Tissue-culture and analytical laboratories keep wrapped serological and volumetric pipettes in five sizes, 1 to 50 mL. Loose in drawers the sizes get mixed. Technicians need a pipette storage bin with five separate compartments, open to the front, from which one gloved hand can take a pipette without tearing its wrapper.

The bin hangs beside a hood or bench with either its left or its right flank against the wall, and comes off without tools for cleaning. It must also stand on a bench. It is wiped with soapy water, 70% alcohol or dilute bleach. It is never autoclaved, since the wrappers keep the contents sterile. Our identification label (18 x 7 mm, 2 mm corners, 0.3 mm thick) must survive wiping.

We make laboratory furniture and plastic ware. We have saws, routers, mills, lasers, heat benders, vacuum forming, welding, bonding and printers, and suppliers for mouldings, sheet metal, wirework, castings and coatings.

| Item | Target or limit |
|---|---|
| Yearly volume | 300 |
| Works cost | 40 USD at most; tooling 2,000 USD in all |
| Size without pipettes | Within 130 wide, 300 deep, 760 mm high |
| Empty mass | 2.2 kg at most |
| Openings | Each at least 85 x 85 mm; the tallest at least 145 mm high |
| Pipettes | 280 to 350 mm long, 5 to 18 mm thick |
| Grip | A 300 mm pipette stands at least 20 mm out of the bin |
| Pull to take one from the top of a pile | 2 N at most |
| Contents | 20 N in each compartment |
| Wall screws, already fitted at many sites | Four No. 8 pan heads (ISO 7049 ST4.2): shank 4.2, head 8 across and 3.1 high, 7 mm free under the head; 152.4 mm apart across, 482.6 mm up |
| Lift to unhook | 10 mm at most |
| Temperature | 2 to 50 °C |

## Design

## What the wall and the hand ask for

Full, the bin carries 5 x 20 = 100 N. An empty bin near 1.75 kg adds 17 N, so the wall takes 117 N. It hangs by one flank, so that load sits half a bin's width out from the wall and pulls on the upper screws. Sites may have badly set screws, so I also take the case where only two carry.

The hand needs openings without obstructions and a pipette end to hold. The second need limits the depth.

## Five sizes in a narrow column

Five compartments side by side within 130 mm would be under 26 mm wide each, against the 85 mm asked. They have to go one above another.

The contents must stay in an open-fronted box. A lip along each floor would do that, but every pipette would have to be lifted over it, wrappers would snag, and wiping would leave dirt behind it. I let the floors fall toward the back instead. With a friction coefficient of about 0.3, still to be tested, a pipette slides home by itself above 17 degrees.

One steep slope throughout doesn't fit. With the base at 25 degrees too, its front edge would have to stand 110 mm above the bench, and with the openings given below the bin would be about 800 mm tall, against the 760 mm allowed. So the floors fan out: the base is level and the shelves fall 7, 13, 19 and 25 degrees. The tallest piles go on the upper two shelves, where the slope draws them in. Lower down, friction holds the pipettes.

The top continues the fan at 30 degrees. A level top would make the back about 136 mm taller and add some 0.15 kg.

The front openings, from below, are 97.3, 117.5, 123.8, 146.1 and 165.1 mm. With the panel edges they make 685.8 mm of height.

## Depth set by a 300 mm pipette

For 20 mm of grip, no more than 280 mm of a 300 mm pipette may lie behind the front plane. For one lying straight on the 25 degree shelf, the back's inner face could stand 280 x cos 25° = 254 mm behind the front. But in a near-empty compartment a 5 mm thick one has 97 mm of sideways room, and lying corner to corner it would then stand out less than 4 mm. That brings the limit forward to √(280² - 97²) x cos 25° = 238 mm.

I place the face at 235.0 mm, which makes the bin 241.3 mm deep. On the steepest shelf a 300 mm pipette then stands out 41 mm when straight and 23 mm corner to corner. On the base it stands out 65 mm when straight.

## A board light enough to lift off the wall

The panels come to about 3,190 cm³: 1,800 in the two sides and 1,390 in the seven cross panels.

- Solid PVC at 1.4 g/cm³ would weigh 4.5 kg. Acrylic would weigh 3.8 kg, and alcohol crazes it.
- The same 0.50 m² of panel in 1 mm steel would weigh about 3.9 kg. In aluminium it would be light enough, but bleach pits it.
- White foamed PVC board at 0.55 g/cm³ gives 1.75 kg. It withstands all three cleaning fluids and can be solvent-cemented.

The thickness is 6.35 mm everywhere. With 10 mm board the bin would weigh about 2.8 kg. With 3 mm board, the 7 mm free under the wall screws' heads would leave the bin 4 mm of slack. At 6.35 mm the slack is 0.65 mm, and housings cut half through are 3.175 mm deep.

Strength is not critical in the shelves. Twenty newtons spread over the 101.6 mm span gives 254 N·mm; on a section 235 mm wide that is 0.16 MPa.

## Housings that set the slopes

Butt joints would leave every slope to the jig and every load to the cement. I rout the positions into the sides instead: rebates for base, back and top, and a groove for each shelf.

The grooves are 6.55 mm wide, the sheet plus 0.1 mm of cement on each flank. They stop about 2 mm behind the front, so the front edge of the side stays whole there and each shelf has a positive stop. The shelves are 107.55 mm wide between groove floors 107.95 mm apart. That 0.4 mm lets them slide.

A router leaves a radius in each stopped corner, here 1 mm. A square shelf corner would foul it by about 0.3 mm, so the shelf's front edge has 0.5 mm chamfers, which fill the corner to within 0.1 mm.

## Hanging by either flank

Separate brackets would add parts and stand the bin off the wall. Keyholes through both sides cost only router time. The entry is 9.5 mm for the 8 mm head. The slot is 5 mm for the 4.2 mm shank, so the head overlaps it by 1.5 mm on each side. The entry lies 6.35 mm below the seat, which keeps the lift under 10 mm.

- **Pull on the upper screws:** 117 N x 57 mm / 533 mm = 13 N for the two together, with the lever taken from the bottom edge, which bears on the wall.
- **Bearing with two screws carrying:** 350 mm pipettes bring the full bin's centre of mass to about 76 mm behind the front, so the front screw takes up to 93 N. 93 N / (4.2 x 6.35 mm) = 3.5 MPa. I estimate the board's strength at 12 MPa, to be tested.

## Sawing and routing at 300 a year

An injection mould for a box this tall costs tens of thousands of dollars. At 20,000 USD it would add 67 USD to each of the first year's bins, and it breaks the tooling limit. Lasers are out because PVC gives off acid fumes.

The sides are CNC-routed with the inner face up: housings at one depth, keyholes and outline. A 2 mm cutter picks out the stopped corners. The sides are then turned over to round the outer edges to 1.5 mm. The cross panels are sawn from strip, with the blade tilted for the bevelled ends. Base, shelves and top have their front edges finished on the router, and the top also gets a label recess underneath.

Bought items are the board, the solvent cement and a bag of wall screws and anchors.

## Closing the box from behind

1. Lay the left side in a squaring jig, grooves up. Cement in the base and top, then the right side.
2. Slide the four shelves in dry from behind. Their lengths differ by at least 4.4 mm, so a swapped shelf doesn't end flush with the rear rebates. Nor does an inverted one, because of its bevel.
3. Run cement into the grooves.
4. Push the back in from behind and below, under the top. Its inner face is 3.7 mm taller than its outer face, so it can't go straight in. For this reason it runs down behind the base instead of standing on it.
5. Cure, dress the seams and try the keyholes on a gauge.

## Check against the brief

| Target | Verdict |
|---|---|
| Volume 300 | Met: only a jig, a gauge and standard cutters needed |
| Cost 40 USD, tooling 2,000 USD | Not costed; one board thickness, sawn strip and no moulds serve it, but the sum has to be worked out before release, with the added parts named below |
| Size | Met: 114.3 x 241.3 x 685.8 mm |
| Mass 2.2 kg | Met: 1.75 kg |
| Openings | Met at the front: 101.6 mm wide, lowest 97.3 mm, tallest 165.1 mm; the lowest compartment narrows to 69 mm high at the back |
| Pipettes 280 to 350 mm | Met: all lie with their middle well inside the floor |
| Grip 20 mm | Met: 41 mm at the steepest shelf for a pipette lying straight, and 23 mm there for a 5 mm thick one lying corner to corner in a near-empty compartment |
| Pull 2 N | To be tested; a 0.1 N pipette alone needs about 0.07 N at 25 degrees |
| 20 N a compartment | Low stress in the panels; to be tested at the keyholes and seams, above all at the base, which hangs by its cement alone when the bin is on the wall |
| Screws | Met: 152.4 x 482.6 mm, either side |
| Lift 10 mm | Met: just under 7 mm |
| Cleaning, 2 to 50 °C | Fluids met by PVC; ketones attack it. It softens above 60 °C, but creep at the keyholes under a full bin at 50 °C isn't shown: to be tested, with more bearing area there if they stretch |
| Label | Recessed below the surface; wiping to be tested |

I accept these weak spots, except the first two and the last. In the first two the bin misses the need to hang and to stand safely, and they must be cured:

- The short keyholes have no catch, so a hard upward knock of about 6 mm can unseat the bin. A full one would drop 12 kg, so whichever flank hangs needs a catch that fingers can release, at the cost of an added part. Its form has to be worked out so that it keeps the openings clear and snags no wrapper, and its hold for a full bin knocked from below.
- Standing empty on a bench, it tips at about 1.4 N sideways at the top (17 N x 56 mm / 686 mm). Hanging is the better use. A wider foot would break the 130 mm limit, and a jaw on the base would stand in the lowest opening. So on a bench the bin needs a removable clamp from the bench top's edge to the lower keyholes, within those 130 mm; its hold has to be worked out for a full bin knocked at the top, and it adds to the works cost.
- A 280 mm pipette stands out 21 mm on the top shelf when it lies straight, but a thin one lying corner to corner only 3 mm. Short ones belong on the lowest three floors.
- The lower three floors rely on friction to keep pipettes in.
- On the wall, the screw heads stand nearly 4 mm into the lowest and highest compartments, where wrappers can rub on them. That a wrapper comes out untorn there isn't shown. Each head needs a smooth cover that comes off by hand; its form has to be worked out, then tried with wrapped pipettes.

## A bin that can still fall

The model that follows has no catch, bench clamp or screw covers. All three hold up its release, on the wall and on the bench alike.

design.py (build123d, millimetres) builds the pieces and their assembly, and ends with product, the parts list, where each made piece names the folder of its shop programs. Its other words: bodies: what moves as one, the first standing still; joins: how the copies of a body hold; order: each copy with the way it comes from, and how far; carries: the load of its use; yearly: how many are made in a year; spec: the ratings, loads, sizes and flows of such a product.

FILE: design.py
"""Five-compartment pipette bin of cemented foamed PVC board, to stand on a bench or hang by either side."""
from math import cos, radians, tan

from build123d import *

INCH = 25.4
WIDTH = 4.5 * INCH
DEPTH = 9.5 * INCH
HEIGHT = 27 * INCH
SHEET = INCH / 4
BOARD = "white foamed PVC board, 0.55 g/cm3"  # the stock of every panel
MATERIAL = "PVC"
GRAMS = 1750

TOP_SLOPE = 30
SHELF_SLOPES = (7, 13, 19, 25)  # from the lowest shelf up, falling toward the back
OPENINGS = (4.625 * INCH, 4.875 * INCH, 5.75 * INCH, 6.5 * INCH)
SHELF_SETBACK = 2  # behind the sides' front edges, where the grooves stop

HOUSING = SHEET / 2  # depth of the rebates and grooves in the sides
GLUE_GAP = 0.1  # for the solvent cement
MEASURED_SHEET = SHEET  # lots vary by 0.4; of the panels' sizes, only the grooves' width follows it
GROOVE_WIDTH = MEASURED_SHEET + 2 * GLUE_GAP
GROOVE_RADIUS = 1  # corners of the stopped end, which a shelf's chamfered front edge fills
SHELF_PLAY = 0.4  # across the grooves' floors, so that a shelf slides in from behind
PEAK_RADIUS = 2.5
EDGE_RADIUS = 1.5  # round the outer face of each side
LEAD_IN = 0.5  # chamfer on the front edges, where hands and wrappers pass

# Keyholes for No. 8 (ISO 7049 ST4.2) pan-head wall screws: shank 4.2, head 8.
KEY_ENTRY = 9.5
KEY_SLOT = 5
KEY_DROP = INCH / 4
KEY_PITCH = (6 * INCH, 19 * INCH)
KEY_HEIGHT = 2 * INCH  # of the lower screws above the underside

LABEL_SIZE = (19, 8)  # recess under the top
LABEL_RADIUS = 2.5
LABEL_DEPTH = 0.5
LABEL_SETBACK = INCH / 2


def fall(run, slope=TOP_SLOPE):
    return run * tan(radians(slope))


def along(run, slope):
    return run / cos(radians(slope))


def edge_height(slope):
    return SHEET * cos(radians(slope))


STRIP = WIDTH - 2 * (SHEET - HOUSING)  # width of base, back and top
BACK_Y = DEPTH - SHEET
TOP_Z = HEIGHT - edge_height(TOP_SLOPE)  # lower front edge of the top
PEAK_Z = TOP_Z + along(SHEET, TOP_SLOPE)
SHELF_Z = [TOP_Z - sum(OPENINGS[i:]) - sum(map(edge_height, SHELF_SLOPES[i:]))
           for i in range(len(OPENINGS))]  # lower front edge of each shelf

# Cross panels: (width, length of the face z = 0, bevel of the far end).
BASE = (STRIP, BACK_Y, 0)
BACK = (STRIP, TOP_Z - fall(BACK_Y), TOP_SLOPE)  # runs down behind the base, so that it can go in last
TOP = (STRIP, along(DEPTH, TOP_SLOPE), TOP_SLOPE)
SHELVES = [(STRIP - SHELF_PLAY, along(BACK_Y - SHELF_SETBACK, slope), slope) for slope in SHELF_SLOPES]

# A side, drawn with x from front to back and y up.
SIDE_OUTLINE = [(0, 0), (DEPTH, 0), (DEPTH, PEAK_Z - fall(DEPTH)), (0, PEAK_Z)]
SIDE_FIELD = [(0, SHEET), (BACK_Y, SHEET), (BACK_Y, TOP_Z - fall(BACK_Y)), (0, TOP_Z)]  # inside the rebates
GROOVES = [(Location((SHELF_SETBACK, z), -slope) * Pos(-GLUE_GAP, SHEET / 2), length + SHEET / 2)
           for z, (_, length, slope) in zip(SHELF_Z, SHELVES)]  # middle of the stopped end, and length
KEY_SEATS = [((DEPTH + i * KEY_PITCH[0]) / 2, KEY_HEIGHT + j * KEY_PITCH[1]) for j in (0, 1) for i in (-1, 1)]


def side_profile():
    with BuildSketch() as profile:
        Polygon(*SIDE_OUTLINE, align=None)
        fillet(profile.vertices().sort_by(Axis.Y)[-1], PEAK_RADIUS)
    return profile.sketch


def make_left_side():
    """Lies on its outer face, with the rebates and grooves upward."""
    with BuildPart() as side:
        extrude(side_profile(), amount=SHEET)
        fillet(side.faces().sort_by(Axis.Z)[0].edges(), EDGE_RADIUS)

        with BuildSketch(Plane.XY.offset(SHEET)):
            Polygon(*SIDE_OUTLINE, align=None)  # rebates for base, back and top
            Polygon(*SIDE_FIELD, align=None, mode=Mode.SUBTRACT)
            for place, length in GROOVES:  # stopped in front, open to the rear rebate
                with Locations(place):
                    RectangleRounded(length, GROOVE_WIDTH, GROOVE_RADIUS, align=(Align.MIN, Align.CENTER))
        extrude(amount=-HOUSING, mode=Mode.SUBTRACT)
        chamfer(side.edges().group_by(Axis.Z)[-1].sort_by(Axis.X)[0], LEAD_IN)

        with BuildSketch():
            with Locations(*KEY_SEATS):
                with Locations((0, -KEY_DROP)):
                    Circle(KEY_ENTRY / 2)
                with Locations((0, -KEY_DROP / 2)):
                    SlotCenterToCenter(KEY_DROP, KEY_SLOT, rotation=90)
        extrude(amount=SHEET, mode=Mode.SUBTRACT)
    return side.part


def make_right_side():
    return mirror(make_left_side(), Plane.YZ)


def make_strip(width, length, bevel):
    """A cross panel's blank: square at y = 0 and bevelled at the far end."""
    with BuildPart() as strip:
        with BuildSketch(Plane.YZ):
            Polygon((0, 0), (length, 0), (length - fall(SHEET, bevel), SHEET), (0, SHEET), align=None)
        extrude(amount=width / 2, both=True)
    return strip.part


def make_panel(*sizes):
    """A strip whose square end is a front edge, chamfered above and below."""
    with BuildPart() as panel:
        add(make_strip(*sizes))
        chamfer(panel.edges().filter_by(Axis.X).group_by(Axis.Y)[0], LEAD_IN)
    return panel.part


def make_base():
    return make_panel(*BASE)


def make_back():
    return make_strip(*BACK)


def make_top():
    with BuildPart() as top:
        add(make_panel(*TOP))
        with BuildSketch():
            with Locations((0, LABEL_SETBACK)):
                RectangleRounded(*LABEL_SIZE, LABEL_RADIUS)
        extrude(amount=LABEL_DEPTH, mode=Mode.SUBTRACT)
    return top.part


def make_shelf(number):
    """Shelf 1 is the lowest."""
    return make_panel(*SHELVES[number - 1])


SHELF_PLACES = [Location((0, SHELF_SETBACK, z), (-slope, 0, 0)) for z, slope in zip(SHELF_Z, SHELF_SLOPES)]

if __name__ == "__main__":
    assembly = Compound(children=[
        Location((-WIDTH / 2, 0, 0), (90, 90, 0)) * make_left_side(),  # Left side-1
        Location((WIDTH / 2, 0, 0), (90, -90, 0)) * make_right_side(),  # Right side-1
        Location((0, 0, 0)) * make_base(),  # Base-1
        Location((0, BACK_Y, 0), (90, 180, 0)) * make_back(),  # Back-1
        SHELF_PLACES[0] * make_shelf(1),  # First shelf-1
        SHELF_PLACES[1] * make_shelf(2),  # Second shelf-1
        SHELF_PLACES[2] * make_shelf(3),  # Third shelf-1
        SHELF_PLACES[3] * make_shelf(4),  # Fourth shelf-1
        Location((0, 0, TOP_Z), (-TOP_SLOPE, 0, 0)) * make_top(),  # Top-1
    ])

SHELF_NAMES = ["First shelf", "Second shelf", "Third shelf", "Fourth shelf"]
PANELS = ["Base", "Back", *SHELF_NAMES, "Top"]
SIDES = ["Left side", "Right side"]
TRAVEL = round(SHELVES[-1][1])
WEIGHT = round(GRAMS * 9.81 / 1000)
BALANCE_Y = 130  # the empty bin's centre of mass, behind the front
PIPETTE = {"mate": "serological pipette", "hold": "Base-1",
           "at": (SHELF_PLACES[-1] * Pos(0, -12, SHEET + 5)).position,  # its projecting end
           "by": ["weight", "friction of the wrapper"], "source": "worked"}
BIN = {"by": ["weight"], "source": "maker's weight, 3.86 lb"}

product = {
    "name": "Five-compartment PVC pipette storage bin",
    "yearly": 300,
    "pieces": {name: {"folder": name.lower().replace(" ", "_"), "material": MATERIAL, "finish": "white plastic"}
               for name in SIDES + PANELS},
    "bodies": {"bin": [f"{name}-1" for name in SIDES + PANELS]},
    "joins": [[f"{panel}-1", f"{side}-1", "glue"] for panel in PANELS for side in SIDES]
             + [[f"{panel}-1", "Back-1", "glue"] for panel in PANELS if panel != "Back"],
    # The frame is cemented first. The shelves slide in dry from behind, one at a time, where a wrong or inverted one
    # shows by a rear end that isn't flush with the rebates. Cement is then run into the grooves, and the back goes on.
    "order": [{"put": ["Left side-1"]}]
             + [{"put": [f"{name}-1"], "from": [1, 0, 0], "travel": WIDTH} for name in ("Base", "Top", "Right side")]
             + [{"put": [f"{name}-1"], "from": [0, 1, -fall(1, slope)], "travel": along(DEPTH, slope) + SHEET}
                for name, slope in zip(SHELF_NAMES, SHELF_SLOPES)]
             + [{"put": ["Back-1"], "from": [0, 1, -1], "travel": INCH}],
    "carries": [{"on": [f"{name}-1"], "newtons": 20} for name in ["Base", *SHELF_NAMES]],
    "spec": {
        "size": [WIDTH, DEPTH, HEIGHT],
        "grams": GRAMS,
        "mates": [[f"{side}-1", f"holes {pitch:g}"] for side in SIDES for pitch in KEY_PITCH],
        "meets": ["water", "ethanol", "bleach"],
        "range_c": [-10, 60],
        "acts": [  # a wrapped 10 mL pipette of 0.1 N on the steepest shelf, friction 0.3
            {"act": "lay pipette in", **PIPETTE, "from": 0, "to": TRAVEL,
             "curve": [[0, -0.02], [TRAVEL - 1, -0.02], [TRAVEL, 0.5]]},
            {"act": "take pipette out", **PIPETTE, "from": TRAVEL, "to": 0, "curve": [[TRAVEL, 0.07], [0, 0.07]]},
            {"act": "lift", **BIN, "mate": "bench", "from": 0, "to": 50,
             "curve": [[0, WEIGHT], [50, WEIGHT]],  # pinched across both sides, just under the top
             "grip": "Left side-1", "at": [-WIDTH / 2, BALANCE_Y, TOP_Z - fall(BALANCE_Y) - INCH / 2]},
            {"act": "unhook from wall", **BIN, "mate": "No. 8 pan-head screws", "from": 0, "to": KEY_DROP,
             "curve": [[0, WEIGHT], [KEY_DROP, WEIGHT]],  # pushed up from below, steadied at the top
             "grip": "Base-1", "at": [0, BALANCE_Y, 0], "hold": "Top-1"},
        ],
    },
}
